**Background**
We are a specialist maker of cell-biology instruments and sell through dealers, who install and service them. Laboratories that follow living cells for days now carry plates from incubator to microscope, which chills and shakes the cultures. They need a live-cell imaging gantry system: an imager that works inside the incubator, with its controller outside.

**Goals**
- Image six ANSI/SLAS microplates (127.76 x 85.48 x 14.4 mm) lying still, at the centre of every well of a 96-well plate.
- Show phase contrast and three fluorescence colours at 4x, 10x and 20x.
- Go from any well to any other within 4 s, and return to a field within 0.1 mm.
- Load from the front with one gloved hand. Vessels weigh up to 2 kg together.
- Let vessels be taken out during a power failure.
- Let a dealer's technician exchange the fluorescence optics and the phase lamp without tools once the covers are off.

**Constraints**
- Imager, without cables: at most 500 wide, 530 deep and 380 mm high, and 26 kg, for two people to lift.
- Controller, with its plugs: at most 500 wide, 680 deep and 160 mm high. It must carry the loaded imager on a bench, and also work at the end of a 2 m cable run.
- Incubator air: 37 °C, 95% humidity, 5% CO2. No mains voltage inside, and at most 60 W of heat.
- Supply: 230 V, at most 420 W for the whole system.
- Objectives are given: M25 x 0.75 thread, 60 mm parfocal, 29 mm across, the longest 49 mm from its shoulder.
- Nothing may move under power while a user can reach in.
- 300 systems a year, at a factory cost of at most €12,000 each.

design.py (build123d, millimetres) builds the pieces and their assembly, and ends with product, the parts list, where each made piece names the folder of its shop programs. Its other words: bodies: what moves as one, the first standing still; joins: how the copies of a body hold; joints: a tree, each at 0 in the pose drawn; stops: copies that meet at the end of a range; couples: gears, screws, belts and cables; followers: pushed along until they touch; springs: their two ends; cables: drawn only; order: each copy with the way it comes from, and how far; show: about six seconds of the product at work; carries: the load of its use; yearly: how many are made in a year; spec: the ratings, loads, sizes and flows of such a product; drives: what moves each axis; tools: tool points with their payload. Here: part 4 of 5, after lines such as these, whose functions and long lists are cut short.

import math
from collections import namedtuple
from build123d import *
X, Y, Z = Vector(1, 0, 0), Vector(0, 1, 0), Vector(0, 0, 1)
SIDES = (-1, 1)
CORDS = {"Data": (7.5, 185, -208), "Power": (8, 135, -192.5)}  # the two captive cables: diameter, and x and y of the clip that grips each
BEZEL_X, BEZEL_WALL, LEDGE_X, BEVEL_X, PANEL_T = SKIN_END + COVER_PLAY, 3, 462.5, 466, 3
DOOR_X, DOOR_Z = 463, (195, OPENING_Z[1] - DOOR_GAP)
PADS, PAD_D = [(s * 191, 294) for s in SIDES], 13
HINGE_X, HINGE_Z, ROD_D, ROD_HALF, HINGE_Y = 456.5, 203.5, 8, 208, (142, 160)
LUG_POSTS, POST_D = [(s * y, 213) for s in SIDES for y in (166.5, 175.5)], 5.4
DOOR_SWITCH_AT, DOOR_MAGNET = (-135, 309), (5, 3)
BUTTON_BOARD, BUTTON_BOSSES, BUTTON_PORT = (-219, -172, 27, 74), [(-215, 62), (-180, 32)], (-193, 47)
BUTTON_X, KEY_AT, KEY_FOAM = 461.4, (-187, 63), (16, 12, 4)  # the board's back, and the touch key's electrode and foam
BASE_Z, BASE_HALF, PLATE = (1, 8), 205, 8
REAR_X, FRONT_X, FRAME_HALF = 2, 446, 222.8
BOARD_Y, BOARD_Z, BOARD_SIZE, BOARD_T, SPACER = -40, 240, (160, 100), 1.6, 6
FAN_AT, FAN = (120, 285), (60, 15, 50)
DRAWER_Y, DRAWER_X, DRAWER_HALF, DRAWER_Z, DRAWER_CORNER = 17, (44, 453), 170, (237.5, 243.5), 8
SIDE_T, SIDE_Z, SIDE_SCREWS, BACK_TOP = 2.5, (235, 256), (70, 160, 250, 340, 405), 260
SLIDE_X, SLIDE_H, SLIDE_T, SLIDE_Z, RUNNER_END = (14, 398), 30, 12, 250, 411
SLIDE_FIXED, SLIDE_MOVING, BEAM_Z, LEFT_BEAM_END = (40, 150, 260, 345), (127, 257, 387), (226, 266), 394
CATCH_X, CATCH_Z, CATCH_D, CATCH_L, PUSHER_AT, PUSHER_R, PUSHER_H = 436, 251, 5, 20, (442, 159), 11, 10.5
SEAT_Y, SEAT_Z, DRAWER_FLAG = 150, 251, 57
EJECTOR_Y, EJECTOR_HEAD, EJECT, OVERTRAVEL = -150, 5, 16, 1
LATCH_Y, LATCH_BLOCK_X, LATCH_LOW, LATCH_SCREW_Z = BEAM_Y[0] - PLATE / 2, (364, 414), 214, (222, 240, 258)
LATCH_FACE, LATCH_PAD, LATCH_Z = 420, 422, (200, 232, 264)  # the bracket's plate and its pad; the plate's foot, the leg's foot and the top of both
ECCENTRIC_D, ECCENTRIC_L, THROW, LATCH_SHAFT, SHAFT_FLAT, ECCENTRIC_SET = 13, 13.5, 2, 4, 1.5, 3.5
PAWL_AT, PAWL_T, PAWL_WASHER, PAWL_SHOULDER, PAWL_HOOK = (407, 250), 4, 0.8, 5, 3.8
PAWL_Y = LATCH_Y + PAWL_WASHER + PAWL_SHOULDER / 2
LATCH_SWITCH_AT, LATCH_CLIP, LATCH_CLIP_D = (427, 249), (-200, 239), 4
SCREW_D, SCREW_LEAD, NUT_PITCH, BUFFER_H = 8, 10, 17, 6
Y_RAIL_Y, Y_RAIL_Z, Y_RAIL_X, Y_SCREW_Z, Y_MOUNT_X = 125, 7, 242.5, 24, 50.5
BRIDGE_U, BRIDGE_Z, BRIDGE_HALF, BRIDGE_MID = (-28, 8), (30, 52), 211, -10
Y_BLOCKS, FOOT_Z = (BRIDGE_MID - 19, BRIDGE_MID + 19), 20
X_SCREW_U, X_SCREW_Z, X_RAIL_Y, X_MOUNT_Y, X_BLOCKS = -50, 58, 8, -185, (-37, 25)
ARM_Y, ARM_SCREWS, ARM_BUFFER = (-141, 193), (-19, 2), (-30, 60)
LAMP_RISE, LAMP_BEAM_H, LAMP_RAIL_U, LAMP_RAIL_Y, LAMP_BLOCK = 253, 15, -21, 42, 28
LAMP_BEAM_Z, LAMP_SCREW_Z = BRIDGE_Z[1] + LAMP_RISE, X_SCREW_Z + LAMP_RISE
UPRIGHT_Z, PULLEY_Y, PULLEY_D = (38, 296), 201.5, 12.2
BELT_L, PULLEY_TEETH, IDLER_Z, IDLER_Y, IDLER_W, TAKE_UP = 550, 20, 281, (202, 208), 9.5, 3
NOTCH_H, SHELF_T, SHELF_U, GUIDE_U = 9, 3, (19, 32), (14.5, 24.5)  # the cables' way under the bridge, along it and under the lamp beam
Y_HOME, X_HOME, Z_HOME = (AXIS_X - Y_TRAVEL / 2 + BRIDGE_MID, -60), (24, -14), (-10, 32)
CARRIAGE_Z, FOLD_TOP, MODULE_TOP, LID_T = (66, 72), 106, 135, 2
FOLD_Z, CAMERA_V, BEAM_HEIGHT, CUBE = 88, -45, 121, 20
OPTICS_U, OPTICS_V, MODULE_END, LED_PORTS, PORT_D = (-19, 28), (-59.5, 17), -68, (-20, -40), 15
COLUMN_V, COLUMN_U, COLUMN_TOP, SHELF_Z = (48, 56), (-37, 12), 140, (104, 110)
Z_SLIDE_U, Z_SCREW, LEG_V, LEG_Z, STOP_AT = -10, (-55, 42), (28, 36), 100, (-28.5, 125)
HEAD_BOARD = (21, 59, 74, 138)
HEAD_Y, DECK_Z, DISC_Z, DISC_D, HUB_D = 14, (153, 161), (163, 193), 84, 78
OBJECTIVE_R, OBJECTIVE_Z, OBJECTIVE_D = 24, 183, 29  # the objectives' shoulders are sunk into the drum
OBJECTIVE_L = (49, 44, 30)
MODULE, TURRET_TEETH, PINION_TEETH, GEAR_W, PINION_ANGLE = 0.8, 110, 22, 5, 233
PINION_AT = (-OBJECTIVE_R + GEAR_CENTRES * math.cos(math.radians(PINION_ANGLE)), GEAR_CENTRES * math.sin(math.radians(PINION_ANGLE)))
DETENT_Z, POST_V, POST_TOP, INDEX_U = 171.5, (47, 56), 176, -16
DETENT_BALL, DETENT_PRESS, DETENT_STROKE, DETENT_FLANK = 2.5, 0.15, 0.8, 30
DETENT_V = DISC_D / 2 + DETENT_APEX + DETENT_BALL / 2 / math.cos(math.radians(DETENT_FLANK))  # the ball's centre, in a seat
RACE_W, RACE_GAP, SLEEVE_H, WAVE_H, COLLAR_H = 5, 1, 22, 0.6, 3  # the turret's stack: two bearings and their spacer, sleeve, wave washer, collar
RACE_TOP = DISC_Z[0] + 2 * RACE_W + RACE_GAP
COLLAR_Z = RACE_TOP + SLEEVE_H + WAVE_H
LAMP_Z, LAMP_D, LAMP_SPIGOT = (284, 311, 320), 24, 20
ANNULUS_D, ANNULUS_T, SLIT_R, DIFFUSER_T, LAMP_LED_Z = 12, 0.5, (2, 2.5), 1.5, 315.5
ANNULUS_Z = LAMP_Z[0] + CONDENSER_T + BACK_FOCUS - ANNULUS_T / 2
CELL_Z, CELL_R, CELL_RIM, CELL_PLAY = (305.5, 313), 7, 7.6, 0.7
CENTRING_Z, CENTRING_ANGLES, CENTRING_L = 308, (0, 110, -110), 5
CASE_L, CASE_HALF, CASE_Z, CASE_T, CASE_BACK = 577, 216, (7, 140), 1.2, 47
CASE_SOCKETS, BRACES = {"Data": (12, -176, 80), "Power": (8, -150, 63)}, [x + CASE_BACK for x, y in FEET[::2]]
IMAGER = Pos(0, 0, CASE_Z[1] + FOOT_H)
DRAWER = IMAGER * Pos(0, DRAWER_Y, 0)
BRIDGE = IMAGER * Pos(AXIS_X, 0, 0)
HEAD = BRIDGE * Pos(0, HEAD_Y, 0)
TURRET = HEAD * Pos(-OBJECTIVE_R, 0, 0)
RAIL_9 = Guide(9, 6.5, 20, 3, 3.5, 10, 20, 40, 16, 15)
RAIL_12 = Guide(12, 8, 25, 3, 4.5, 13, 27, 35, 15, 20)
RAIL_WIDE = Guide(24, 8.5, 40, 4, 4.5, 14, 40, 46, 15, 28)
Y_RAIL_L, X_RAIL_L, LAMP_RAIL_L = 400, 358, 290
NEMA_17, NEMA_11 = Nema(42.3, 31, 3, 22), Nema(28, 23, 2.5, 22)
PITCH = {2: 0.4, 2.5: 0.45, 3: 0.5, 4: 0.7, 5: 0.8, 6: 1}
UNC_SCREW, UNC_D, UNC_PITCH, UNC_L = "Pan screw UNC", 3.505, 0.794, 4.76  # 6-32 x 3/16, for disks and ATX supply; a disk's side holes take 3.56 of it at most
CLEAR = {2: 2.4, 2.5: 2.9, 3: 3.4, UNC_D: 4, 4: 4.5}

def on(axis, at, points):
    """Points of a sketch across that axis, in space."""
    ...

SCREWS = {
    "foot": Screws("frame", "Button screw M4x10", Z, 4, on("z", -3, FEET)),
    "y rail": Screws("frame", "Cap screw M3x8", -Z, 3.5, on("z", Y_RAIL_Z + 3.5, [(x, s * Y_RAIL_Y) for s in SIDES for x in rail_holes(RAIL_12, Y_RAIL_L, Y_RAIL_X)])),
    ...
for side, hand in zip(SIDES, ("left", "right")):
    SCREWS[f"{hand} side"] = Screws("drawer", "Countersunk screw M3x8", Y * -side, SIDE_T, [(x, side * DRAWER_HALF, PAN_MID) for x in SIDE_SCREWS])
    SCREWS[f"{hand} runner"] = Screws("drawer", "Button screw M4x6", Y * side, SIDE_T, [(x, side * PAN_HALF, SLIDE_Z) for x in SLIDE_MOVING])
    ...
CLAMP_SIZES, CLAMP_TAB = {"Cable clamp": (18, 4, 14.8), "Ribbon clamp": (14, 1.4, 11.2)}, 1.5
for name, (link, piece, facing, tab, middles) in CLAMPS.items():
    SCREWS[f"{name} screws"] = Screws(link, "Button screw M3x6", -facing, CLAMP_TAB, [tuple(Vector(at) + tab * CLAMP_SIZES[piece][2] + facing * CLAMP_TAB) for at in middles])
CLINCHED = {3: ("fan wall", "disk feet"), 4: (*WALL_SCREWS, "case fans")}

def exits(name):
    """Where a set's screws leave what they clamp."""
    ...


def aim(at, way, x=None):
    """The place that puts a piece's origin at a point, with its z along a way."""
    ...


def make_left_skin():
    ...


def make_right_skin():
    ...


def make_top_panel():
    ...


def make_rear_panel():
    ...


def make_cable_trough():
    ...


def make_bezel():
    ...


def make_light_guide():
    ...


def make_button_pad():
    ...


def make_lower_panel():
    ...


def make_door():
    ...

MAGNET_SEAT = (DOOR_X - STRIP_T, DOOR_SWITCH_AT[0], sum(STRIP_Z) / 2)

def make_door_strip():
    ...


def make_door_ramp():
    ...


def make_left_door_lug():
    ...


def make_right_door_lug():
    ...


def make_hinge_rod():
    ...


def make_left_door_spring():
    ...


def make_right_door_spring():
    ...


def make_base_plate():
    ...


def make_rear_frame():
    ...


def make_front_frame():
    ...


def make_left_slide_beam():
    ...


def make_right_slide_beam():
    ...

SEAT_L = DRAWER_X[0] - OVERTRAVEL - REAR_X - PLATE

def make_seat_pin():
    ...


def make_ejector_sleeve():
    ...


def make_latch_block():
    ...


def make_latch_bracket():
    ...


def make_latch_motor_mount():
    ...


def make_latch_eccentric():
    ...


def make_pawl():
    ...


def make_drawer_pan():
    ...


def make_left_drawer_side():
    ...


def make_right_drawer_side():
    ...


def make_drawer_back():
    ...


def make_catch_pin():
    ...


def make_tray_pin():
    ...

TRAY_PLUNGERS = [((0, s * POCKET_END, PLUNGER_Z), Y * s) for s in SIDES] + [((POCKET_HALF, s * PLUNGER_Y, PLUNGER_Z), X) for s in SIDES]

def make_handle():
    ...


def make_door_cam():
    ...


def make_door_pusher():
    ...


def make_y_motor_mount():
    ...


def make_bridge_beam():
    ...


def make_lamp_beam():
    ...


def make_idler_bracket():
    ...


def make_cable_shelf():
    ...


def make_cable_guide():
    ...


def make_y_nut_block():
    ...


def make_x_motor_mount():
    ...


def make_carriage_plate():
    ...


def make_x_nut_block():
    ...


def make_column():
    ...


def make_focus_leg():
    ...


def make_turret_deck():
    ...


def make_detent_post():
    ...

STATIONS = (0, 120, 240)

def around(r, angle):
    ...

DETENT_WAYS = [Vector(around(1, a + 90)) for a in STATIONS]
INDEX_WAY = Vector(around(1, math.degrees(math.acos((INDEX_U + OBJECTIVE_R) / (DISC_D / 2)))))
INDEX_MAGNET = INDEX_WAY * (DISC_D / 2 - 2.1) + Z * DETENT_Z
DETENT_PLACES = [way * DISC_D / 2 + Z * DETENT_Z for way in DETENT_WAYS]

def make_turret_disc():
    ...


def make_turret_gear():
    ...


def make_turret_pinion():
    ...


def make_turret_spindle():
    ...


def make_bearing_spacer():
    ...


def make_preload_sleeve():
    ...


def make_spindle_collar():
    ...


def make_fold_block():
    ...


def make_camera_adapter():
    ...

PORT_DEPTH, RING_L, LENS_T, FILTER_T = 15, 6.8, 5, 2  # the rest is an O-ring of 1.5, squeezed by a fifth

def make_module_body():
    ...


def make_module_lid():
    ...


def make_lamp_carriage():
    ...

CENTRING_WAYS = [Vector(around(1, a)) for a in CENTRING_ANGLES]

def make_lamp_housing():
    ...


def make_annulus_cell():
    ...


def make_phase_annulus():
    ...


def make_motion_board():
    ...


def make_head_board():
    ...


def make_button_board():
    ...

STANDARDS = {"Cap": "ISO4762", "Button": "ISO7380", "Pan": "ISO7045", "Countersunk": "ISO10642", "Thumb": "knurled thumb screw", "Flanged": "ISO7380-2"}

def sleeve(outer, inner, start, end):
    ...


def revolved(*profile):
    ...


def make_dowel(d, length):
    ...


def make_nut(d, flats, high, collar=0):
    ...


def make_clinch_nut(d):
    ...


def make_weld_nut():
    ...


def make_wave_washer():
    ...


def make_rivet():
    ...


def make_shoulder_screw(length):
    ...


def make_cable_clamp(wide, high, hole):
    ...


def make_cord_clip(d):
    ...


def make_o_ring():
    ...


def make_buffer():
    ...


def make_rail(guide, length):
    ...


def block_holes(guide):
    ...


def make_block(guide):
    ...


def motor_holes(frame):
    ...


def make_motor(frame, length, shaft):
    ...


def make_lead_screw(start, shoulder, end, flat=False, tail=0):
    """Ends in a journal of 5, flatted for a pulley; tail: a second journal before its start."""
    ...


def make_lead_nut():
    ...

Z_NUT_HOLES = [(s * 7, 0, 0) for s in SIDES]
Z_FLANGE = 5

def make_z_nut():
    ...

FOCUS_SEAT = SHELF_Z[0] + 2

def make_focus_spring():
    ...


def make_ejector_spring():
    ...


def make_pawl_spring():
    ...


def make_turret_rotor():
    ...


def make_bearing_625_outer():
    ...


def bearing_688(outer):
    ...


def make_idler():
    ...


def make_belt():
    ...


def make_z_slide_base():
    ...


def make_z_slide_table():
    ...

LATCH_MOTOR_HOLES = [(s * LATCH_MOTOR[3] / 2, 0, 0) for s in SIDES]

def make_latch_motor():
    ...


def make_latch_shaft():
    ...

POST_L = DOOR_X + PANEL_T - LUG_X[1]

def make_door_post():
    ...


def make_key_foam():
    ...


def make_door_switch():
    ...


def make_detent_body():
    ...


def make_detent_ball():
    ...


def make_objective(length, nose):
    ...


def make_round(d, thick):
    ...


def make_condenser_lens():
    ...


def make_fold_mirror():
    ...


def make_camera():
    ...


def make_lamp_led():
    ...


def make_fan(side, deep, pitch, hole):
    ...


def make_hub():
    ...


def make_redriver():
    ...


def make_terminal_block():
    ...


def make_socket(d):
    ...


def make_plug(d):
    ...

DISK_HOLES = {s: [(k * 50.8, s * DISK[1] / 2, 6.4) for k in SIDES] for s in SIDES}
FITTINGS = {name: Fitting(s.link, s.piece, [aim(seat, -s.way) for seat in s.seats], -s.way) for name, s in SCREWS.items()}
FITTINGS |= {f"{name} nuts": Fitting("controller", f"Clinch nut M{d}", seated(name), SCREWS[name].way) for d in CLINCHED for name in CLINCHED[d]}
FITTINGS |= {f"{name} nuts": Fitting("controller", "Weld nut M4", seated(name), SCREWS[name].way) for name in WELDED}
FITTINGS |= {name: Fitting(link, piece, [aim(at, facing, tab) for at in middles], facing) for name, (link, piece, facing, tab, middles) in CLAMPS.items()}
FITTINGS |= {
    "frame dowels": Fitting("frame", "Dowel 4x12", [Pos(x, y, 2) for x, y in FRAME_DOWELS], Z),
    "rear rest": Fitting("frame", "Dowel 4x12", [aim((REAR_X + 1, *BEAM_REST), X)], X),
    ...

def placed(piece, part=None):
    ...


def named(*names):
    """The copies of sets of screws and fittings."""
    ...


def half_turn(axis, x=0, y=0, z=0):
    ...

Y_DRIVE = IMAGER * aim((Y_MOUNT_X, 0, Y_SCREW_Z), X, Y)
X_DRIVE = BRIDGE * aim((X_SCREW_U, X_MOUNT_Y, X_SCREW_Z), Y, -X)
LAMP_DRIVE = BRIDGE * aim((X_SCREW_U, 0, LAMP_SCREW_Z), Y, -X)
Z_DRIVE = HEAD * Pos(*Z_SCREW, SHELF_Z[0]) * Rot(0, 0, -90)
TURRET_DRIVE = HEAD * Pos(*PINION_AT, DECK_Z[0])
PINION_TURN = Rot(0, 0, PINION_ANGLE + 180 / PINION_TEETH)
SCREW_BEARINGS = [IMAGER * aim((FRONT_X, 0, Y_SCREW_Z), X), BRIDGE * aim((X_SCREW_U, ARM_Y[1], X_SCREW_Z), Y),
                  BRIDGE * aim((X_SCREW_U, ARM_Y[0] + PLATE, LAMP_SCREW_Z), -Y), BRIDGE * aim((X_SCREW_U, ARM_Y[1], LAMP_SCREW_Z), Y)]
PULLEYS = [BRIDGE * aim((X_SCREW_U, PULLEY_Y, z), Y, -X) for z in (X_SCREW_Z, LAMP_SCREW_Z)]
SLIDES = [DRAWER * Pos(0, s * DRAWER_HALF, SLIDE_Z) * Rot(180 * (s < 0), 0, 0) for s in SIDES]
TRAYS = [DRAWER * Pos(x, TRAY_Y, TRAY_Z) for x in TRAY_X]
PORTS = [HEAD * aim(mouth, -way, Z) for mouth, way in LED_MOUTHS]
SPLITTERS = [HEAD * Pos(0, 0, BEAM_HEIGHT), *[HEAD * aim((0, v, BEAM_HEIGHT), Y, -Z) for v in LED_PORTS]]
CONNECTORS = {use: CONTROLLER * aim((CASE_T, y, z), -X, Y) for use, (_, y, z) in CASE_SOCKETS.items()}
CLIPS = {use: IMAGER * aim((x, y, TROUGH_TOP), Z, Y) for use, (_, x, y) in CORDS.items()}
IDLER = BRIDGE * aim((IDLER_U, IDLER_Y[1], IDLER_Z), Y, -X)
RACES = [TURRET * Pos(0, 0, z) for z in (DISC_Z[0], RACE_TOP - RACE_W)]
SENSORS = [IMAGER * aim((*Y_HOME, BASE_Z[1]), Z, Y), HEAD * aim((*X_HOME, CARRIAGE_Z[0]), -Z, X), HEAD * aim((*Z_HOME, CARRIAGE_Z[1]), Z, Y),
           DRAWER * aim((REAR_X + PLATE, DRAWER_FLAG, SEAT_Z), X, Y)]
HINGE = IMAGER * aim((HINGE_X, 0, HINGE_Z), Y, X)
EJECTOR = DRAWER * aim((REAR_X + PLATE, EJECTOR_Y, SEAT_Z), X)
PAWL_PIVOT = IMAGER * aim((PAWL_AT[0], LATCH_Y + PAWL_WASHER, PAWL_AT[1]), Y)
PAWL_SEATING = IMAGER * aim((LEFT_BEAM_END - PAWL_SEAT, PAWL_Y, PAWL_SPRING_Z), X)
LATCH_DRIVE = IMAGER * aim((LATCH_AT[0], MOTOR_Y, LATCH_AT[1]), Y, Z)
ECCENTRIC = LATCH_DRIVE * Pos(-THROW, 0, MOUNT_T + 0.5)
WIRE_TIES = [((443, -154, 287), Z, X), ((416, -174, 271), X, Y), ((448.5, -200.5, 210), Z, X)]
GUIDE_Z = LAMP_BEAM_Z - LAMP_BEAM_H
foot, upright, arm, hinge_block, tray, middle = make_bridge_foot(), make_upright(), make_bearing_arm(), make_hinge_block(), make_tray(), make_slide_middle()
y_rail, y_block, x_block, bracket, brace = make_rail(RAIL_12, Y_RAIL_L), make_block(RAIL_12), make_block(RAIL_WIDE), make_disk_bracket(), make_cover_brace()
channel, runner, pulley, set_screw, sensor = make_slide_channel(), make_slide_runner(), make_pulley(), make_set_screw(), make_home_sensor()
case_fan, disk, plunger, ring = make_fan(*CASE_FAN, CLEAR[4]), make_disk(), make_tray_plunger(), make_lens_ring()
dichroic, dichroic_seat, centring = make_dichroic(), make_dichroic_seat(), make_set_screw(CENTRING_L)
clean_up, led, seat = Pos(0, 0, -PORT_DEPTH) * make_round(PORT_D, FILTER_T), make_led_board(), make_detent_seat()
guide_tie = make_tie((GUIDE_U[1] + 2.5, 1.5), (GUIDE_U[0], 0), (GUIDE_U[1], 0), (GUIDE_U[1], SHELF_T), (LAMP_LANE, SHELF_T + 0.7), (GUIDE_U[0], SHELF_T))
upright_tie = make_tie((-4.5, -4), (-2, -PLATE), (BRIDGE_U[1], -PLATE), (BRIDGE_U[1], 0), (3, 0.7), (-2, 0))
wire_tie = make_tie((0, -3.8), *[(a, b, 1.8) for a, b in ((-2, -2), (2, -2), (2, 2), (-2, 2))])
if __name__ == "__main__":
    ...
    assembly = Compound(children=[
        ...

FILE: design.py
        IMAGER * make_left_skin(),  # Left skin-1
        IMAGER * make_right_skin(),  # Right skin-1
        IMAGER * make_top_panel(),  # Top panel-1
        IMAGER * make_rear_panel(),  # Rear panel-1
        IMAGER * make_cable_trough(),  # Cable trough-1
        CLIPS["Data"] * make_cord_clip(CORDS["Data"][0]),  # Data clip-1
        CLIPS["Power"] * make_cord_clip(CORDS["Power"][0]),  # Power clip-1
        IMAGER * make_hub(),  # USB hub-1
        IMAGER * make_terminal_block(),  # Terminal block-1
        IMAGER * make_bezel(),  # Bezel-1
        IMAGER * make_lower_panel(),  # Lower panel-1
        IMAGER * make_light_guide(),  # Light guide-1
        IMAGER * make_button_pad(),  # Button pad-1
        IMAGER * aim((BUTTON_X, BUTTON_BOARD[0], BUTTON_BOARD[2]), X, Y) * make_button_board(),  # Button board-1
        IMAGER * make_key_foam(),  # Key foam-1
        *[IMAGER * aim((LEDGE_X - 1, y, z), X) * make_round(PAD_D, DOOR_X - LEDGE_X + 1) for y, z in PADS],  # Door pad
        IMAGER * make_door(),  # Door-1
        IMAGER * make_door_strip(),  # Door strip-1
        IMAGER * aim(MAGNET_SEAT, X) * make_round(*DOOR_MAGNET),  # Door magnet-1
        IMAGER * make_door_ramp(),  # Door ramp-1
        IMAGER * make_left_door_lug(),  # Left door lug-1
        IMAGER * make_right_door_lug(),  # Right door lug-1
        IMAGER * make_door_switch(),  # Door switch-1
        HINGE * make_hinge_rod(),  # Hinge rod-1
        HINGE * make_left_door_spring(),  # Left door spring-1
        HINGE * make_right_door_spring(),  # Right door spring-1
        *[IMAGER * Pos(0, y, 0) * hinge_block for y in (-sum(HINGE_Y), 0)],  # Hinge block
        IMAGER * make_base_plate(),  # Base plate-1
        IMAGER * make_rear_frame(),  # Rear frame-1
        IMAGER * make_front_frame(),  # Front frame-1
        IMAGER * make_left_slide_beam(),  # Left slide beam-1
        IMAGER * make_right_slide_beam(),  # Right slide beam-1
        DRAWER * aim((REAR_X + PLATE, SEAT_Y, SEAT_Z), X) * make_seat_pin(),  # Seat pin-1
        EJECTOR * make_shoulder_screw(SEAT_L + OVERTRAVEL + EJECT),  # Ejector screw-1
        EJECTOR * make_ejector_spring(),  # Ejector spring-1
        EJECTOR * Pos(0, 0, OVERTRAVEL) * make_ejector_sleeve(),  # Ejector sleeve-1
        IMAGER * make_pawl(),  # Pawl-1
        PAWL_SEATING * make_pawl_spring(),  # Pawl spring-1
        PAWL_PIVOT * make_shoulder_screw(PAWL_SHOULDER),  # Pawl screw-1
        PAWL_PIVOT * Pos(0, 0, -PAWL_WASHER) * sleeve(9, 4.3, 0, PAWL_WASHER),  # Pawl washer-1
        IMAGER * aim(*on("y", PAWL_Y - PAWL_T / 2, [LATCH_SWITCH_AT]), Y) * make_round(3, 2),  # Pawl magnet-1
        IMAGER * make_latch_block(),  # Latch block-1
        IMAGER * make_latch_bracket(),  # Latch bracket-1
        IMAGER * make_latch_motor_mount(),  # Latch motor mount-1
        LATCH_DRIVE * make_latch_motor(),  # Latch motor-1
        LATCH_DRIVE * make_latch_shaft(),  # Latch shaft-1
        ECCENTRIC * make_latch_eccentric(),  # Latch eccentric-1
        ECCENTRIC * aim((THROW - SHAFT_FLAT - 4, 0, ECCENTRIC_SET), -X) * set_screw,  # Eccentric screw-1
        IMAGER * aim(*on("y", LATCH_Y, [LATCH_SWITCH_AT]), -Y) * make_round(4, 15),  # Latch switch-1
        IMAGER * aim((LATCH_FACE, *LATCH_CLIP), X, Y) * make_cord_clip(LATCH_CLIP_D),  # Latch clip-1
        *[IMAGER * aim(*place) * wire_tie for place in WIRE_TIES],  # Wire tie
        IMAGER * aim((REAR_X + PLATE + SPACER, BOARD_Y, BOARD_Z), X, Y) * make_motion_board(),  # Motion board-1
        IMAGER * aim((REAR_X + PLATE, *FAN_AT), X, Y) * make_fan(*FAN, CLEAR[3]),  # Fan-1
        CONNECTORS["Data"] * make_socket(CASE_SOCKETS["Data"][0]),  # Data socket-1
        CONNECTORS["Power"] * make_socket(CASE_SOCKETS["Power"][0]),  # Power socket-1
        CONNECTORS["Data"] * Pos(0, 0, CASE_T) * make_nut(CASE_SOCKETS["Data"][0], 15, 2.5),  # Data socket nut-1
        CONNECTORS["Power"] * Pos(0, 0, CASE_T) * make_nut(CASE_SOCKETS["Power"][0], 10, 2.5),  # Power socket nut-1
        CONNECTORS["Data"] * make_plug(CASE_SOCKETS["Data"][0]),  # Data plug-1
        CONNECTORS["Power"] * make_plug(CASE_SOCKETS["Power"][0]),  # Power plug-1
        *[place * sensor for place in SENSORS],  # Slot sensor
        *[place * channel for place in SLIDES],  # Slide channel
        *[place * middle for place in SLIDES],  # Slide middle
        *[place * runner for place in SLIDES],  # Slide runner
        DRAWER * make_drawer_pan(),  # Drawer pan-1
        DRAWER * make_left_drawer_side(),  # Left drawer side-1
        DRAWER * make_right_drawer_side(),  # Right drawer side-1
        DRAWER * make_drawer_back(),  # Drawer back-1
        DRAWER * make_handle(),  # Handle-1
        DRAWER * make_door_cam(),  # Door cam-1
        DRAWER * Pos(*PUSHER_AT, DRAWER_Z[0] - PUSHER_H) * make_door_pusher(),  # Door pusher-1
        DRAWER * aim((CATCH_X, -DRAWER_HALF, CATCH_Z), -Y) * make_catch_pin(),  # Catch pin-1
        DRAWER * aim((DRAWER_X[0] + SIDE_T, DRAWER_FLAG, SEAT_Z), -X) * make_dowel(3, 30),  # Drawer flag-1
        *[place * tray for place in TRAYS],  # Tray
        *[place * aim(at, way) * plunger for place in TRAYS for at, way in TRAY_PLUNGERS],  # Tray plunger
        *[IMAGER * Pos(Y_RAIL_X, s * Y_RAIL_Y, Y_RAIL_Z) * y_rail for s in SIDES],  # Y rail
        *[BRIDGE * Pos(u, s * Y_RAIL_Y, Y_RAIL_Z) * y_block for s in SIDES for u in Y_BLOCKS],  # Y block
        IMAGER * make_y_motor_mount(),  # Y motor mount-1
        Y_DRIVE * Rot(0, 0, 180) * make_motor(NEMA_17, 40, SCREW_D),  # Y motor-1
        Y_DRIVE * make_lead_screw(-35, FRONT_X - 5 - Y_MOUNT_X, FRONT_X + 6 - Y_MOUNT_X),  # Y screw-1
        BRIDGE * aim((BRIDGE_U[1] + 10, 0, Y_SCREW_Z), -X, Y) * make_lead_nut(),  # Y nut-1
        *[place * make_bearing_625_outer() for place in SCREW_BEARINGS],  # Screw bearing outer
        *[place * sleeve(8.5, 5, -1, 4) for place in SCREW_BEARINGS],  # Screw bearing inner
        BRIDGE * make_y_nut_block(),  # Y nut block-1
        *[BRIDGE * Pos(0, y, 0) * foot for y in (0, 2 * Y_RAIL_Y)],  # Bridge foot
        BRIDGE * make_bridge_beam(),  # Bridge beam-1
        BRIDGE * Pos(BRIDGE_MID, Y_HOME[1], 14) * make_dowel(3, 24),  # Y flag-1
        BRIDGE * Pos(X_HOME[0], -Y_RAIL_Y, FOOT_Z) * make_dowel(3, 40),  # X flag-1
        *[BRIDGE * turn * upright for turn in (half_turn("z", BRIDGE_MID), Location())],  # Upright
        BRIDGE * make_lamp_beam(),  # Lamp beam-1
        BRIDGE * make_redriver(),  # Redriver-1
        BRIDGE * make_cable_shelf(),  # Cable shelf-1
        BRIDGE * make_cable_guide(),  # Cable guide-1
        *[BRIDGE * aim((0, y, GUIDE_Z - SHELF_T), -Y, X) * guide_tie for y in (-185, -80, 20)],  # Guide tie
        *[BRIDGE * Pos(0, -BRIDGE_HALF, z) * upright_tie for z in (125, 245)],  # Upright tie
        BRIDGE * make_x_motor_mount(),  # X motor mount-1
        *[BRIDGE * Pos(0, y - ARM_Y[1], z) * arm for y, z in ((ARM_Y[1], 0), (ARM_Y[0], LAMP_RISE), (ARM_Y[1], LAMP_RISE))],  # Bearing arm
        BRIDGE * aim((BRIDGE_MID, X_RAIL_Y, BRIDGE_Z[1]), Z, Y) * make_rail(RAIL_WIDE, X_RAIL_L),  # X rail-1
        *[HEAD * aim((BRIDGE_MID, v, BRIDGE_Z[1]), Z, Y) * x_block for v in X_BLOCKS],  # X block
        X_DRIVE * Rot(0, 0, 180) * make_motor(NEMA_17, 34, SCREW_D),  # X motor-1
        X_DRIVE * make_lead_screw(-29, ARM_Y[1] - 5 - X_MOUNT_Y, PULLEY_Y + 16 - X_MOUNT_Y, True),  # X screw-1
        HEAD * aim((X_SCREW_U, -5, X_SCREW_Z), Y, X) * make_lead_nut(),  # X nut-1
        BRIDGE * aim((LAMP_RAIL_U, LAMP_RAIL_Y, LAMP_BEAM_Z), Z, Y) * make_rail(RAIL_9, LAMP_RAIL_L),  # Lamp rail-1
        HEAD * aim((LAMP_RAIL_U, LAMP_BLOCK, LAMP_BEAM_Z), Z, Y) * make_block(RAIL_9),  # Lamp block-1
        LAMP_DRIVE * make_lead_screw(ARM_Y[0] + PLATE + 1, ARM_Y[1] - 1, PULLEY_Y + 16, True, 7),  # Lamp screw-1
        HEAD * aim((X_SCREW_U, -6, LAMP_SCREW_Z), -Y, X) * make_lead_nut(),  # Lamp nut-1
        *[place * pulley for place in PULLEYS],  # Pulley
        *[place * aim((6, 0, 3.5), X) * set_screw for place in PULLEYS],  # Pulley screw
        BRIDGE * aim((X_SCREW_U, PULLEY_Y + 8.5, X_SCREW_Z), Y, Z) * make_belt(),  # Belt-1
        BRIDGE * make_idler_bracket(),  # Idler bracket-1
        IDLER * sleeve(6, 3.1, 0, IDLER_W),  # Idler hub-1
        IDLER * make_idler(),  # Idler-1
        HEAD * make_lamp_carriage(),  # Lamp carriage-1
        HEAD * make_lamp_housing(),  # Lamp housing-1
        HEAD * Pos(0, 0, LAMP_LED_Z) * make_lamp_led(),  # Lamp LED-1
        HEAD * make_annulus_cell(),  # Annulus cell-1
        *[HEAD * aim(way * (CELL_R + CENTRING_L) + Z * CENTRING_Z, way) * centring for way in CENTRING_WAYS],  # Centring screw
        HEAD * Pos(0, 0, ANNULUS_Z + ANNULUS_T) * make_round(ANNULUS_D, DIFFUSER_T),  # Diffuser-1
        HEAD * Pos(0, 0, ANNULUS_Z) * make_phase_annulus(),  # Phase annulus-1
        HEAD * Pos(0, 0, LAMP_Z[0]) * make_condenser_lens(),  # Condenser lens-1
        HEAD * make_carriage_plate(),  # Carriage plate-1
        HEAD * make_x_nut_block(),  # X nut block-1
        HEAD * make_column(),  # Column-1
        HEAD * aim((COLUMN_U[1] + SPACER, HEAD_BOARD[0], HEAD_BOARD[2]), X, Y) * make_head_board(),  # Head board-1
        HEAD * make_fold_block(),  # Fold block-1
        HEAD * aim((0, 0, FOLD_Z), X, Y) * make_fold_mirror(),  # Fold mirror-1
        HEAD * Pos(0, CAMERA_V, FOLD_Z) * make_fold_mirror(),  # Fold mirror-2
        HEAD * Pos(0, 0, FOLD_TOP - 7) * make_round(25, 6.5),  # Tube lens-1
        HEAD * aim((OPTICS_U[0], CAMERA_V, FOLD_Z), -X) * make_camera_adapter(),  # Camera adapter-1
        HEAD * aim((OPTICS_U[0] - 4.5, CAMERA_V, FOLD_Z), -X, Y) * make_camera(),  # Camera-1
        HEAD * make_module_body(),  # Module body-1
        HEAD * make_module_lid(),  # Module lid-1
        HEAD * Pos(0, 0, FOLD_TOP + 0.5) * make_round(25, 3),  # Emission filter-1
        *[place * dichroic_seat for place in SPLITTERS],  # Dichroic seat
        SPLITTERS[0] * Rot(45, 0, 0) * dichroic,  # Dichroic-1
        SPLITTERS[1] * Rot(45, 0, 0) * dichroic,  # Blue combiner-1
        SPLITTERS[2] * Rot(45, 0, 0) * dichroic,  # Green combiner-1
        PORTS[0] * clean_up,  # Blue clean-up filter-1
        PORTS[1] * clean_up,  # Green clean-up filter-1
        PORTS[2] * clean_up,  # Red clean-up filter-1
        *[port * Pos(0, 0, FILTER_T - PORT_DEPTH) * make_round(PORT_D, LENS_T) for port in PORTS],  # Collimator
        *[port * Pos(0, 0, (FILTER_T + LENS_T - PORT_DEPTH - RING_L) / 2) * make_o_ring() for port in PORTS],  # O-ring
        *[port * Rot(180, 0, 0) * ring for port in PORTS],  # Lens ring
        PORTS[0] * led,  # Blue excitation LED-1
        PORTS[1] * led,  # Green excitation LED-1
        PORTS[2] * led,  # Red excitation LED-1
        HEAD * make_z_slide_base(),  # Z slide base-1
        HEAD * make_z_slide_table(),  # Z slide table-1
        Z_DRIVE * make_motor(NEMA_11, 32, 5),  # Z motor-1
        Z_DRIVE * revolved((0, -27), (2.5, -27), (2.5, 61.5), (2, 62), (0, 62)),  # Z screw-1
        HEAD * Pos(*Z_SCREW, DECK_Z[0]) * make_z_nut(),  # Z nut-1
        HEAD * Pos(*Z_SCREW, FOCUS_SEAT) * make_focus_spring(),  # Focus spring-1
        HEAD * make_focus_leg(),  # Focus leg-1
        HEAD * aim((STOP_AT[0], LEG_V[0], STOP_AT[1]), Y) * make_dowel(4, 26),  # Z stop pin-1
        HEAD * Pos(*Z_HOME, LEG_Z - 11) * make_dowel(3, 18),  # Z flag-1
        HEAD * make_turret_deck(),  # Turret deck-1
        TURRET_DRIVE * make_motor(NEMA_11, 32, 5),  # Turret motor-1
        TURRET_DRIVE * PINION_TURN * make_turret_rotor(),  # Turret rotor-1
        HEAD * Pos(*PINION_AT, DISC_Z[0]) * PINION_TURN * make_turret_pinion(),  # Turret pinion-1
        HEAD * Pos(*PINION_AT, DISC_Z[0]) * PINION_TURN * aim((6, 0, 8), X) * set_screw,  # Pinion screw-1
        TURRET * Pos(0, 0, DECK_Z[0]) * make_turret_spindle(),  # Turret spindle-1
        *[place * bearing_688(outer=False) for place in RACES],  # Turret bearing inner
        *[place * bearing_688(outer=True) for place in RACES],  # Turret bearing outer
        RACES[0] * Pos(0, 0, RACE_W) * make_bearing_spacer(),  # Bearing spacer-1
        TURRET * Pos(0, 0, RACE_TOP) * make_preload_sleeve(),  # Preload sleeve-1
        TURRET * Pos(0, 0, COLLAR_Z - WAVE_H) * make_wave_washer(),  # Wave washer-1
        TURRET * Pos(0, 0, COLLAR_Z) * make_spindle_collar(),  # Spindle collar-1
        TURRET * Pos(0, 0, COLLAR_Z + COLLAR_H) * make_nut(6, 10, 5.2, 1.8),  # Spindle nut-1
        *[TURRET * aim(at, way) * seat for at, way in zip(DETENT_PLACES, DETENT_WAYS)],  # Detent seat
        TURRET * make_turret_disc(),  # Turret disc-1
        TURRET * Pos(0, 0, DISC_Z[0]) * Rot(0, 0, PINION_ANGLE) * make_turret_gear(),  # Turret gear-1
        TURRET * aim(INDEX_MAGNET, INDEX_WAY) * make_round(3, 2),  # Index magnet-1
        TURRET * Pos(*around(OBJECTIVE_R, STATIONS[0]), OBJECTIVE_Z) * make_objective(OBJECTIVE_L[0], 8.5),  # Objective 20x-1
        TURRET * Pos(*around(OBJECTIVE_R, STATIONS[1]), OBJECTIVE_Z) * make_objective(OBJECTIVE_L[1], 9),  # Objective 10x-1
        TURRET * Pos(*around(OBJECTIVE_R, STATIONS[2]), OBJECTIVE_Z) * make_objective(OBJECTIVE_L[2], 12.5),  # Objective 4x-1
        HEAD * make_detent_post(),  # Detent post-1
        TURRET * aim((0, DETENT_V - DETENT_BALL / 2 - DETENT_PRESS + DETENT_STROKE, DETENT_Z), Y) * make_detent_body(),  # Detent body-1
        TURRET * Pos(0, DETENT_V, DETENT_Z) * make_detent_ball(),  # Detent ball-1
        HEAD * aim((INDEX_U, 43, DETENT_Z), Y) * make_round(4, 15),  # Index sensor-1
        *placed("Button screw M3x6"),  # Button screw M3x6
        *placed("Button screw M3x8"),  # Button screw M3x8
        *placed("Button screw M3x10"),  # Button screw M3x10
        *placed("Button screw M3x12"),  # Button screw M3x12
        *placed("Button screw M4x6"),  # Button screw M4x6
        *placed("Button screw M4x8"),  # Button screw M4x8
        *placed("Button screw M4x10"),  # Button screw M4x10
        *placed("Button screw M4x16"),  # Button screw M4x16
        *placed("Cap screw M2x6"),  # Cap screw M2x6
        *placed("Cap screw M2.5x8"),  # Cap screw M2.5x8
        *placed("Cap screw M2.5x10"),  # Cap screw M2.5x10
        *placed("Cap screw M2.5x12"),  # Cap screw M2.5x12
        *placed("Cap screw M3x6"),  # Cap screw M3x6
        *placed("Cap screw M3x8"),  # Cap screw M3x8
        *placed("Cap screw M3x10"),  # Cap screw M3x10
        *placed("Cap screw M3x12"),  # Cap screw M3x12
        *placed("Cap screw M3x16"),  # Cap screw M3x16
        *placed("Cap screw M3x20"),  # Cap screw M3x20
        *placed("Cap screw M4x10"),  # Cap screw M4x10
        *placed("Cap screw M4x16"),  # Cap screw M4x16
        *placed("Countersunk screw M3x8"),  # Countersunk screw M3x8
        *placed("Countersunk screw M4x16"),  # Countersunk screw M4x16
        *placed("Flanged screw M3x12"),  # Flanged screw M3x12
        *placed("Pan screw M3x6"),  # Pan screw M3x6
        *placed("Pan screw M4x6"),  # Pan screw M4x6
        *placed("Pan screw M4x30"),  # Pan screw M4x30
        *placed(UNC_SCREW),  # Pan screw UNC
        *placed("Thumb screw M3x8"),  # Thumb screw M3x8
        *placed("Thumb screw M3x40"),  # Thumb screw M3x40
        *placed("Clinch nut M3", make_clinch_nut(3)),  # Clinch nut M3
        *placed("Clinch nut M4", make_clinch_nut(4)),  # Clinch nut M4
        *placed("Weld nut M4", make_weld_nut()),  # Weld nut M4
        *placed("Standoff M3x8", sleeve(4.2, 3, 0, 8)),  # Standoff M3x8
        *placed("Standoff M3x15", sleeve(4.2, 3, 0, 15)),  # Standoff M3x15
        *placed("Rivet", make_rivet()),  # Rivet
        *placed("Dowel 4x12", make_dowel(4, 12)),  # Dowel 4x12
        *placed("Tray pin", make_tray_pin()),  # Tray pin
        *placed("Dowel 3x10", make_dowel(3, 10)),  # Dowel 3x10
        *placed("Board spacer", sleeve(6, 3.2, 0, SPACER)),  # Board spacer
        *placed("Cable clamp", make_cable_clamp(*CLAMP_SIZES["Cable clamp"])),  # Cable clamp
        *placed("Ribbon clamp", make_cable_clamp(*CLAMP_SIZES["Ribbon clamp"])),  # Ribbon clamp
        *placed("Buffer", make_buffer()),  # Buffer
        *placed("Insert M3", sleeve(4, 3, -6, 0)),  # Insert M3
        *placed("Insert M2", sleeve(3, 2, -4, 0)),  # Insert M2
        *placed("Stud", make_round(3, 10)),  # Stud
        *placed("Door post", make_door_post()),  # Door post
        *placed("Nut M3", make_nut(3, 5.5, 2.4)),  # Nut M3
        *placed("Nut M4", make_nut(4, 7, 3.2)),  # Nut M4
        *placed("Set screw", set_screw),  # Set screw
    ])


# ---------------------------------------------------------------- the product
def xyz(place, *at):
    return [round(v, 3) for v in (place * Pos(*at)).position]


def made(material, finish, *names):
    return {name: {"folder": name.lower().replace(" ", "_"), "material": material, "finish": finish} for name in names}


def unit(name, material, finish, grams, *threads, **more):
    return {"bought": name, "material": material, "finish": finish, "grams": grams, **({"threads": sum(threads, [])} if threads else {}), **more}


def thread(d, depth, way, *mouths, male=False, pitch=None):
    return [{"male": male, "d": d, "pitch": pitch or PITCH[d], "from": list(Vector(m)), "to": list(Vector(m) + way * depth)} for m in mouths]


def copies(piece, count):
    return [f"{piece}-{k + 1}" for k in range(count)]


def one(*pieces):
    return [p if p.rpartition("-")[2].isdigit() else f"{p}-1" for p in pieces]

def carried(link):
    return named(*[name for name, f in FITTINGS.items() if f.link == link])


def joined(how, host, *others):
    return [[other, *one(host), how] for other in one(*others)]


def put(way, *names, travel=500):
    return {"put": [n if n.startswith("@") else one(n)[0] for n in names], "from": list(way), "travel": travel}


def steer(*names, path):
    return {"put": [n if n.startswith("@") else one(n)[0] for n in names], "path": [list(move) for move in path]}


def first(*names):
    return {"put": one(*names)}


def fit(*names, travel=45):
    return [put(FITTINGS[name].way, *named(name), travel=travel) for name in names]


def fit_rail(name, way, blocks):
    """A rail's screws, in two lots, with its blocks pushed off each lot."""
    copies, seats = named(name), [Vector(seat).dot(way) for seat in SCREWS[name].seats]
    middle = sum(seats) / len(seats)
    return [put(Z, *[c for c, at in zip(copies, seats) if (at > middle + 1) == (s > 0)], travel=45) | {"aside": {block: list(way * -65 * s) for block in blocks}} for s in SIDES]


def group(name, *steps):
    return {"group": name, "steps": flat(steps)}


def flat(steps):
    return [s for step in steps for s in (step if isinstance(step, list) else [step])]


Y_UNIT = "lead screw stepper motor NEMA 17 x 40, 0.42 N m, 1.5 A, stainless screw 8 x 10 lead, anti-backlash nut"
X_UNIT = "lead screw stepper motor NEMA 17 x 34, 0.26 N m, 1.2 A, stainless screw 8 x 10 lead, anti-backlash nut"
Z_UNIT = "lead screw stepper motor NEMA 11 x 32, 0.06 N m, 0.67 A, screw 5 x 1 lead, bronze nut"
LAMP_UNIT = "stainless lead screw 8 x 10 lead with machined ends, anti-backlash nut"
TURRET_UNIT = "NEMA stepper motor 11, 28 x 32, D shaft 5, 0.06 N m, 0.67 A"
Y_GUIDE, X_GUIDE = "profile rail and carriage miniature 12, stainless, 400 long", "profile rail and carriage miniature 12 wide, stainless, 358 long"
LAMP_GUIDE, Z_GUIDE = "profile rail and carriage miniature 9, stainless, 290 long", "crossed-roller slide table 30 x 45, preloaded"
SLIDE_UNIT = "telescopic ball slide 30 x 12 x 384, over-extending, three members synchronised by rack and pinion, stainless, opens 410, 12 kg"
LATCH_UNIT, DETENT_UNIT = "DC gear motor 22 x 35, 24 V 0.1 A, 1:200, 30 rpm, 0.1 N m, D shaft 4", "ball plunger M4 x 9, stainless, light spring, 1.5 to 3 N"
BEARING_UNIT, RACE_UNIT = "flanged ball bearing F625-2RS, 5 x 16 x 5, stainless", "ball bearing S688-2RS, 8 x 16 x 5, stainless"
IDLER_UNIT = "idler pulley GT2, 20 teeth, 6 mm belt, on stainless ball bearings, bore 3"
KEYING = {"Power": ("M8, 3 poles, 24 V 4 A", 0.5, 6), "Data": ("M12 round a USB 3 type C insert, 5 Gbit/s, screened", 1, 12)}  # kind, pitch and grams
BANDS = {"Blue": (470, "453-485", 3.2), "Green": (555, "546-568", 3.1), "Red": (660, "648-674", 2.2)}  # each LED's peak, its filter's band, and its volts at 350 mA
STAINLESS, ALUMINIUM, WHITE = "stainless steel 304", "aluminium 6061-T6", "#f1f1ea paint"
OBJECTIVE_THREAD = thread(25, 5, -Z, (0, 0, 0), male=True, pitch=0.75)

PIECES = {
    **made(STAINLESS, "brushed stainless steel", "Left skin", "Right skin", "Top panel", "Rear panel", "Cable trough", "Pawl", "Bearing spacer"),
    **made(STAINLESS, "blackened steel", "Phase annulus"),
    **made("stainless steel 303", "stainless steel", "Hinge rod", "Seat pin", "Turret spindle", "Spindle collar", "Preload sleeve", "Turret pinion", "Tray pin", "Catch pin",
           "Latch eccentric"),
    **made("stainless steel 420", "stainless steel", "Detent seat"),
    **made(STAINLESS, "stainless steel", "Focus spring", "Ejector spring", "Pawl spring"),
    **made("stainless spring steel 301", "stainless steel", "Left door spring", "Right door spring"),
    **made("ABS", "#f1f1ea plastic", "Bezel"),
    **made("acrylic", "#f2e23a plastic", "Light guide"),
    **made("acrylic", "#f1f1ea plastic", "Button pad"),
    **made("aluminium 5052-H32", WHITE, "Door", "Lower panel"),
    **made("aluminium 5052-H32", "aluminium", "Left drawer side", "Right drawer side", "Drawer back"),
    **made("aluminium 5052-H32", "black anodised", "Module lid", "Cable shelf", "Cable guide"),
    **made(ALUMINIUM, "aluminium", "Front frame", "Left slide beam", "Right slide beam", "Drawer pan", "Tray", "Left door lug", "Right door lug", "Hinge block",
           "Door strip", "Latch block", "Latch bracket", "Turret gear"),
    **made(ALUMINIUM, "black anodised", "Base plate", "Rear frame", "Y motor mount", "Bridge foot", "Bridge beam", "Lamp beam", "Upright", "Y nut block",
           "X motor mount", "Bearing arm", "Carriage plate", "X nut block", "Column", "Focus leg", "Turret deck", "Detent post", "Turret disc", "Fold block",
           "Camera adapter", "Module body", "Lens ring", "Lamp carriage", "Lamp housing", "Door cam", "Idler bracket", "Annulus cell", "Dichroic seat", "Latch motor mount"),
    **made("acetal (POM)", "black plastic", "Handle", "Door pusher", "Ejector sleeve"),
    **made("acetal (POM)", "#f1f1ea plastic", "Door ramp"),
    **made("steel DC01", WHITE, "Chassis", "Case cover", "Cover brace", "Case rear", "Case front", "Fascia"),
    **made("galvanised steel DX51D", "zinc steel", "Fan wall", "Disk bracket"),
    **made("FR4", "green", "Motion board", "Head board", "Button board"),
    **{s.piece: {"bought": f"{STANDARDS[s.piece.split()[0]]} {s.piece.split()[-1]}", "finish": "stainless steel"} for s in SCREWS.values()},
    UNC_SCREW: unit("pan head screw 6-32 UNC x 3/16, cross recess", STAINLESS, "stainless steel", 0.8, thread(UNC_D, UNC_L, -Z, (0, 0, 0), male=True, pitch=UNC_PITCH)),
    **{f"Thumb screw M3x{n}": unit(f"knurled thumb screw M3x{n}", STAINLESS, "stainless steel", 3, thread(3, min(n, 12), Z, (0, 0, -n), male=True)) for n in (8, 40)},
    "Flanged screw M3x12": unit("flanged button head screw ISO 7380-2 M3x12", STAINLESS, "stainless steel", 0.8, thread(3, 12, -Z, (0, 0, 0), male=True)),
    # The imager stands in an incubator's damp: its pins, nuts and washers are A2 stainless, like its screws
    **{name: {"bought": size, "material": STAINLESS, "finish": "stainless steel"} for name, size in (
        ("Dowel 4x12", "ISO2338 4x12"), ("Dowel 3x10", "ISO2338 3x10"), ("Drawer flag", "ISO2338 3x30"), ("Y flag", "ISO2338 3x24"), ("X flag", "ISO2338 3x40"), ("Z flag", "ISO2338 3x18"),
        ("Set screw", "ISO4026 M3x4"), ("Pulley screw", "ISO4026 M3x4"), ("Pinion screw", "ISO4026 M3x4"), ("Nut M3", "ISO4032 M3"), ("Nut M4", "ISO4032 M4"),
        ("Centring screw", f"ISO4026 M3x{CENTRING_L}"), ("Eccentric screw", "ISO4026 M3x4"), ("Spindle nut", "ISO7040 M6"), ("Pawl washer", "ISO7089 M4"))},
    "Z stop pin": unit("hardened dowel pin ISO 8734, 4 x 26", "stainless steel 420", "ground steel", 2.5),
    **{f"Clinch nut M{d}": {"bought": f"CLINCH M{d}"} for d in CLINCHED},
    **{f"Standoff M3x{n}": {"bought": f"STANDOFF M3x{n}"} for n in (8, 15)},
    "Rivet": {"bought": "RIVET 2.5x2.4"}, "Insert M3": {"bought": "INSERT M3x6"}, "Insert M2": {"bought": "INSERT M2x4"}, "Stud": {"bought": "STUD M3x10", "finish": WHITE},
    "Case foot": {"bought": "FOOT 25x7"}, "O-ring": {"bought": "ORING 12x1.5"},
    "Index magnet": {"bought": "MAGNET 3x2"}, "Earth stud": {"bought": "STUD M4x10"}, "Earth nut": {"bought": "ISO10511 M4"},
    "Pawl magnet": {"bought": "MAGNET 3x2"}, "Door magnet": {"bought": "MAGNET {}x{}".format(*DOOR_MAGNET)},
    "Door post": unit(f"blind self-clinching standoff M3 x {POST_L:g}, for a hole of {POST_D}", STAINLESS, WHITE, 2.4, thread(3, 6.5, -Z, (0, 0, POST_L))),
    "Weld nut M4": unit("square weld nut DIN 928 M4", "mild steel S235", WHITE, 0.9, thread(4, 3.5, Z, (0, 0, 0))),
    "Wave washer": unit("wave spring washer 8 x 14 x 0.15, for 8 mm shaft, stainless, 25 N at 0.6 high", STAINLESS, "stainless steel", 0.12, flexible=True),
    "Key foam": unit("conductive foam pad 16 x 12 x 4, with conductive adhesive", "foam", "dark grey plastic", 0.2),
    "Earth washer": unit("serrated lock washer DIN 6798 M4", STAINLESS, "stainless steel", 0.2),
    "Earth terminal": unit("insulated ring terminal for an M4 stud and a wire of 1.5 mm2", "copper, tinned", "tin", 0.6),
    "Cable clamp": unit("flat cable clamp 18 mm with foam pad, for M3", "PA6", "white plastic", 0.6),
    "Ribbon clamp": unit("flat cable clamp 14 mm with foam pad, for M3", "PA6", "white plastic", 0.4),
    **{f"{use} clip": unit(f"P-clip {d:g} mm, nylon, for M4", "PA6", "white plastic", 0.75) for use, (d, _, _) in CORDS.items()},
    "Latch clip": unit(f"P-clip {LATCH_CLIP_D} mm, nylon, for M4", "PA6", "white plastic", 0.6),
    **{name: unit("cable tie 2.5 x 100, nylon, 80 N", "PA6", "white plastic", 0.2, flexible=True) for name in ("Guide tie", "Upright tie", "Wire tie")},
    "Edge grommet": unit("edge grommet strip for 1.2 mm sheet, 240 long", "rubber", "black rubber", 3),
    "Turret bearing outer": unit(RACE_UNIT, "stainless steel 420", "ground steel", 2.7), "Turret bearing inner": unit(RACE_UNIT, "stainless steel 420", "ground steel", 1.1),
    "Screw bearing outer": unit(BEARING_UNIT, "stainless steel 420", "ground steel", 4), "Screw bearing inner": unit(BEARING_UNIT, "stainless steel 420", "ground steel", 1.4),
    "Foot": unit("rubber foot 55 x 11 on a steel plate with a boss", "rubber", "black rubber", 28),
    "Door pad": unit("self-adhesive rubber pad 13 x 1.5", "rubber", "black rubber", 0.2),
    "Buffer": unit("rubber buffer 8 x 6, stud M3", "rubber", "black rubber", 1, thread(3, 6, -Z, (0, 0, 0), male=True)),
    "Board spacer": unit("spacer sleeve 6 x 3.2 x 6", "aluminium", "aluminium", 0.3),
    **{name: unit(f"shoulder screw 5 x {length}, M4, hardened stainless", "stainless steel 420", "ground steel", grams, thread(4, 8, -Z, (0, 0, 0), male=True))
       for name, length, grams in (("Pawl screw", PAWL_SHOULDER, 3.4), ("Ejector screw", 50, 10))},
    "Y rail": unit(Y_GUIDE, "stainless steel 420", "ground steel", 260), "Y block": unit(Y_GUIDE, "stainless steel 420", "ground steel", 34, thread(3, 4.3, -Z, *block_holes(RAIL_12))),
    "X rail": unit(X_GUIDE, "stainless steel 420", "ground steel", 530), "X block": unit(X_GUIDE, "stainless steel 420", "ground steel", 71, thread(3, 4.3, -Z, *block_holes(RAIL_WIDE))),
    "Lamp rail": unit(LAMP_GUIDE, "stainless steel 420", "ground steel", 110),
    "Lamp block": unit(LAMP_GUIDE, "stainless steel 420", "ground steel", 26, thread(3, 4.3, -Z, *block_holes(RAIL_9))),
    "Z slide base": unit(Z_GUIDE, "stainless steel 420", "ground steel", 55, thread(3, 4.3, -Y, *exits("z slide base"))),
    "Z slide table": unit(Z_GUIDE, "stainless steel 420", "ground steel", 60, thread(3, 4.3, Y, *exits("z slide table"))),
    "Y motor": unit(Y_UNIT, "laminated steel", "black paint", 280, thread(3, 4.8, -Z, *motor_holes(NEMA_17))),
    "Y screw": unit(Y_UNIT, STAINLESS, "stainless steel", 140), "Y nut": unit(Y_UNIT, "acetal (POM)", "black plastic", 4),
    "X motor": unit(X_UNIT, "laminated steel", "black paint", 220, thread(3, 4.8, -Z, *motor_holes(NEMA_17))),
    "X screw": unit(X_UNIT, STAINLESS, "stainless steel", 135), "X nut": unit(X_UNIT, "acetal (POM)", "black plastic", 4),
    "Lamp screw": unit(LAMP_UNIT, STAINLESS, "stainless steel", 110), "Lamp nut": unit(LAMP_UNIT, "acetal (POM)", "black plastic", 4),
    "Z motor": unit(Z_UNIT, "laminated steel", "black paint", 107, thread(2.5, 4.8, -Z, *motor_holes(NEMA_11))),
    "Z screw": unit(Z_UNIT, STAINLESS, "stainless steel", 13), "Z nut": unit(Z_UNIT, "phosphor bronze", "bronze", 10, thread(2.5, Z_FLANGE, -Z, *Z_NUT_HOLES)),
    "Turret motor": unit(TURRET_UNIT, "laminated steel", "black paint", 107, thread(2.5, 4.8, -Z, *motor_holes(NEMA_11))),
    "Turret rotor": unit(TURRET_UNIT, STAINLESS, "ground steel", 7),
    "Pulley": unit("timing pulley GT2, 20 teeth, 6 mm belt, bore 5", "aluminium", "aluminium", 6, thread(3, 5.5, X, (2.5, 0, 3.5))),
    "Idler": unit(IDLER_UNIT, "aluminium", "aluminium", 4), "Idler hub": unit(IDLER_UNIT, "stainless steel 420", "ground steel", 1.5),
    "Belt": unit(f"timing belt round-tooth 2 mm, 6 wide, endless, {BELT_L} long, {BELT_L // 2} teeth", "rubber", "black rubber", 4, flexible=True),
    "Slide channel": unit(SLIDE_UNIT, STAINLESS, "stainless steel", 165, thread(4, 3.3, -Y, *[(x, SLIDE_T, 0) for x in SLIDE_FIXED])),
    "Slide middle": unit(SLIDE_UNIT, STAINLESS, "stainless steel", 150),
    "Slide runner": unit(SLIDE_UNIT, STAINLESS, "stainless steel", 85, thread(4, 3, Y, *[(x, 0, 0) for x in SLIDE_MOVING])),
    "Latch motor": unit(LATCH_UNIT, "laminated steel", "black paint", 58, thread(2, 4, -Z, *LATCH_MOTOR_HOLES)), "Latch shaft": unit(LATCH_UNIT, STAINLESS, "ground steel", 2.6),
    "Detent body": unit(DETENT_UNIT, STAINLESS, "stainless steel", 0.6, thread(4, 9, Z, (0, 0, 0), male=True)), "Detent ball": unit(DETENT_UNIT, "stainless steel 420", "ground steel", 0.06),
    "Tray plunger": unit("ball plunger M5 x 12, ball 3, slot, stainless, light spring, 1.5 to 4 N", STAINLESS, "stainless steel", 1.2, thread(5, 12, Z, (0, 0, 0), male=True)),
    "Objective 20x": unit("microscope objective 20x, flat-field fluorite, working distance 11, phase ring for NA 0.08-0.1, M25 x 0.75", "brass", "blackened steel", 170, OBJECTIVE_THREAD),
    "Objective 10x": unit("microscope objective 10x, flat-field fluorite, phase ring for NA 0.08-0.1, M25 x 0.75", "brass", "blackened steel", 145, OBJECTIVE_THREAD),
    "Objective 4x": unit("microscope objective 4x, flat-field, phase ring for NA 0.08-0.1, M25 x 0.75", "brass", "blackened steel", 100, OBJECTIVE_THREAD),
    "Tube lens": unit("achromatic doublet 25 mm, f 100 mm", "glass", "clear", 9), "Condenser lens": unit("plano-convex lens 20 mm, f 25 mm", "glass", "clear", 4),
    "Diffuser": unit(f"opal glass diffuser {ANNULUS_D} x {DIFFUSER_T}", "glass", "white plastic", 0.4),
    "Collimator": unit("aspheric lens 15 mm, f 10 mm", "glass", "clear", 2),
    **{f"{colour} clean-up filter": unit(f"band-pass filter 15 x 2, {band} nm", "glass", "clear", 1) for colour, (_, band, _) in BANDS.items()},
    "Emission filter": unit("three-band filter 25 x 3: 494-533, 576-639, 685-756 nm", "glass", "clear", 4),
    "Dichroic": unit("three-band dichroic plate 18 x 26 x 1 for 45 degrees: reflects 453-485, 546-568 and 648-674 nm, passes 494-533, 576-639 and 685-756 nm", "glass", "clear", 1),
    "Blue combiner": unit("long-pass dichroic plate 18 x 26 x 1 for 45 degrees, edge 510 nm: reflects 470, passes 555 and 660", "glass", "clear", 1),
    "Green combiner": unit("long-pass dichroic plate 18 x 26 x 1 for 45 degrees, edge 605 nm: reflects 555, passes 660", "glass", "clear", 1),
    "Fold mirror": unit("right-angle mirror prism 20 mm", "glass", "chrome", 10),
    "Camera": unit("CMOS camera 1920 x 1200, USB 3 on a screened ribbon, C-mount, 5 V 3 W", "aluminium", "black paint", 80, thread(25.4, 5, Z, (0, 0, 0), pitch=0.794)),
    "Terminal block": unit("terminal block, 2 poles, 2.5 mm2, 10 A, with two M3 inserts", "PA6", "grey plastic", 6, thread(3, 5, Z, *exits("terminals"))),
    "USB hub": unit("USB 3 hub module, self-powered 5 V 0.5 W: type C upstream, one ribbon port, one wire port, sealed", "aluminium", "black paint", 18, thread(3, 5, Z, *exits("hub"))),
    "Redriver": unit("USB 3 redriver module 36 x 16 x 5, 5 Gbit/s both ways, equalises 12 dB, two 24-way ribbon ports, bus-powered 5 V 0.3 W, sealed", "aluminium", "black paint", 6),
    **{f"{colour} excitation LED": unit(f"LED {peak} nm, {volts} V 350 mA, on a metal-core board 28 x 19", "aluminium", "white paint", 2.5) for colour, (peak, _, volts) in BANDS.items()},
    "Lamp LED": unit("LED 3 V 0.3 W, white, on a metal-core board 16 mm with a ribbon socket", "aluminium", "white paint", 1),
    "Slot sensor": unit("slotted photo sensor 5 V, slot 5 mm", "PC", "black plastic", 2),
    "Door switch": unit("reed proximity sensor 23 x 14 x 5, normally open, 0.5 A", "PA6", "black plastic", 3),
    **{name: unit("Hall sensor 5 V, threaded M4 x 15", "brass", "nickel", 2, thread(4, 15, Z, (0, 0, 0), male=True)) for name in ("Index sensor", "Latch switch")},
    "Fan": unit("axial fan 60 x 60 x 15, 24 V 1.5 W, moisture-proof", "PBT-GF30", "black plastic", 45),
    "Case fan": unit("axial fan 80 x 80 x 25, 12 V 2 W", "PBT-GF30", "black plastic", 85),
    **{f"{use} socket": unit(f"circular panel socket {kind}", "brass", "nickel", grams, thread(CASE_SOCKETS[use][0], 10, Z, (0, 0, 0), male=True, pitch=pitch))
       for use, (kind, pitch, grams) in KEYING.items()},
    **{f"{use} socket nut": unit(f"panel nut M{CASE_SOCKETS[use][0]} x {pitch}", "brass", "nickel", grams / 6, thread(CASE_SOCKETS[use][0], 2.5, Z, (0, 0, 0), pitch=pitch))
       for use, (_, pitch, grams) in KEYING.items()},
    **{f"{use} plug": unit(f"circular cable plug {kind}, moulded onto its 3 m cable with strain relief", "TPU", "black plastic", 1.5 * grams, thread(CASE_SOCKETS[use][0], 5.5, Z, (0, 0, 4.5), pitch=pitch))
       for use, (kind, pitch, grams) in KEYING.items()},
    "Mainboard": unit("micro-ATX mainboard with processor, cooler, 64 GB, I/O shield, USB 3 header and four SATA ports with RAID, 12 V 90 W", "FR4", "green plastic", 1350),
    "Computer supply": unit("ATX power supply 100-240 V, 350 W, with IEC C14 inlet, switch and fuse", "zinc steel", "zinc steel", 1700,
                            thread(UNC_D, 6, X, *exits("psu"), pitch=UNC_PITCH)),
    "Imager supply": unit("enclosed DC-DC power supply 12 V to 24 V 100 W, fused", "aluminium", "aluminium", 480, thread(3, 6, Z, *exits("supply"))),
    "Disk": unit("hard disk 3.5 inch, 10 TB, 12 V 8 W", "aluminium", "aluminium", 700, *[thread(UNC_D, 5, Y * -s, *DISK_HOLES[s], pitch=UNC_PITCH) for s in SIDES]),
    "Display": unit("status display module, USB, 5 V 0.5 W", "glass", "#1c2733 plastic", 45, thread(3, 6, X, *exits("display"))),
}
PIECES["Turret disc"]["threads"] = thread(25, OBJECTIVE_Z - DISC_Z[0], -Z, *[(*around(OBJECTIVE_R, a), OBJECTIVE_Z) for a in STATIONS], pitch=0.75)

DICHROICS, DICHROIC_SEATS = one("Dichroic", "Blue combiner", "Green combiner"), copies("Dichroic seat", 3)
LED_TRAINS = [one(f"{colour} clean-up filter", f"Collimator-{k}", f"O-ring-{k}", f"Lens ring-{k}", f"{colour} excitation LED") for k, colour in enumerate(BANDS, 1)]

BODIES = {
    "frame": [],
    "bridge": carried("bridge") + copies("Y block", 4) + copies("Bridge foot", 2) + copies("Upright", 2) + copies("Bearing arm", 3) + copies("Screw bearing outer", 4)[1:]
    + one("Y nut", "Y nut block", "Bridge beam", "Y flag", "X flag", "Lamp beam", "X motor mount", "X rail", "X motor", "Lamp rail", "Belt", "Cable shelf", "Cable guide")
    + one("Idler bracket", "Idler hub", "Redriver") + copies("Guide tie", 3) + copies("Upright tie", 2),
    "carriage": carried("carriage") + copies("X block", 2) + copies("Fold mirror", 2)
    + DICHROICS + DICHROIC_SEATS + [copy for train in LED_TRAINS for copy in train]
    + one("X nut", "X nut block", "Carriage plate", "Column", "Head board", "Fold block", "Tube lens", "Camera adapter", "Camera", "Module body", "Module lid",
          "Emission filter", "Z slide base", "Z motor", "Focus spring", "Slot sensor-2", "Slot sensor-3"),
    "focus": carried("focus") + copies("Turret bearing inner", 2)
    + one("Z slide table", "Z nut", "Focus leg", "Z stop pin", "Z flag", "Turret deck", "Turret motor", "Turret spindle", "Preload sleeve", "Wave washer", "Spindle collar",
          "Spindle nut", "Detent post", "Detent body", "Index sensor"),
    "turret": copies("Turret bearing outer", 2) + copies("Detent seat", 3) + one("Turret disc", "Bearing spacer", "Turret gear", "Index magnet", "Objective 20x", "Objective 10x", "Objective 4x"),
    "lamp": carried("lamp") + copies("Centring screw", 3)
    + one("Lamp block", "Lamp nut", "Lamp carriage", "Lamp housing", "Lamp LED", "Annulus cell", "Diffuser", "Phase annulus", "Condenser lens"),
    "drawer": carried("drawer") + copies("Slide runner", 2) + copies("Tray", 3) + copies("Tray plunger", 12)
    + one("Drawer pan", "Left drawer side", "Right drawer side", "Drawer back", "Handle", "Door cam", "Door pusher", "Catch pin", "Drawer flag"),
    "left slide": one("Slide middle-1"),
    "right slide": one("Slide middle-2"),
    "door": carried("door") + one("Door", "Door strip", "Door magnet", "Door ramp", "Left door lug", "Right door lug", "Hinge rod"),
    "y screw": one("Y screw", "Screw bearing inner-1"),
    "x screw": one("X screw", "Screw bearing inner-2", "Pulley-1", "Pulley screw-1"),
    "lamp screw": one("Lamp screw", "Screw bearing inner-3", "Screw bearing inner-4", "Pulley-2", "Pulley screw-2"),
    "idler": one("Idler"),
    "z screw": one("Z screw"),
    "pinion": one("Turret rotor", "Turret pinion", "Pinion screw"),
    "detent": one("Detent ball"),
    "eccentric": one("Latch shaft", "Latch eccentric", "Eccentric screw"),
    "pawl": one("Pawl", "Pawl magnet"),
    "ejector": one("Ejector sleeve"),
}
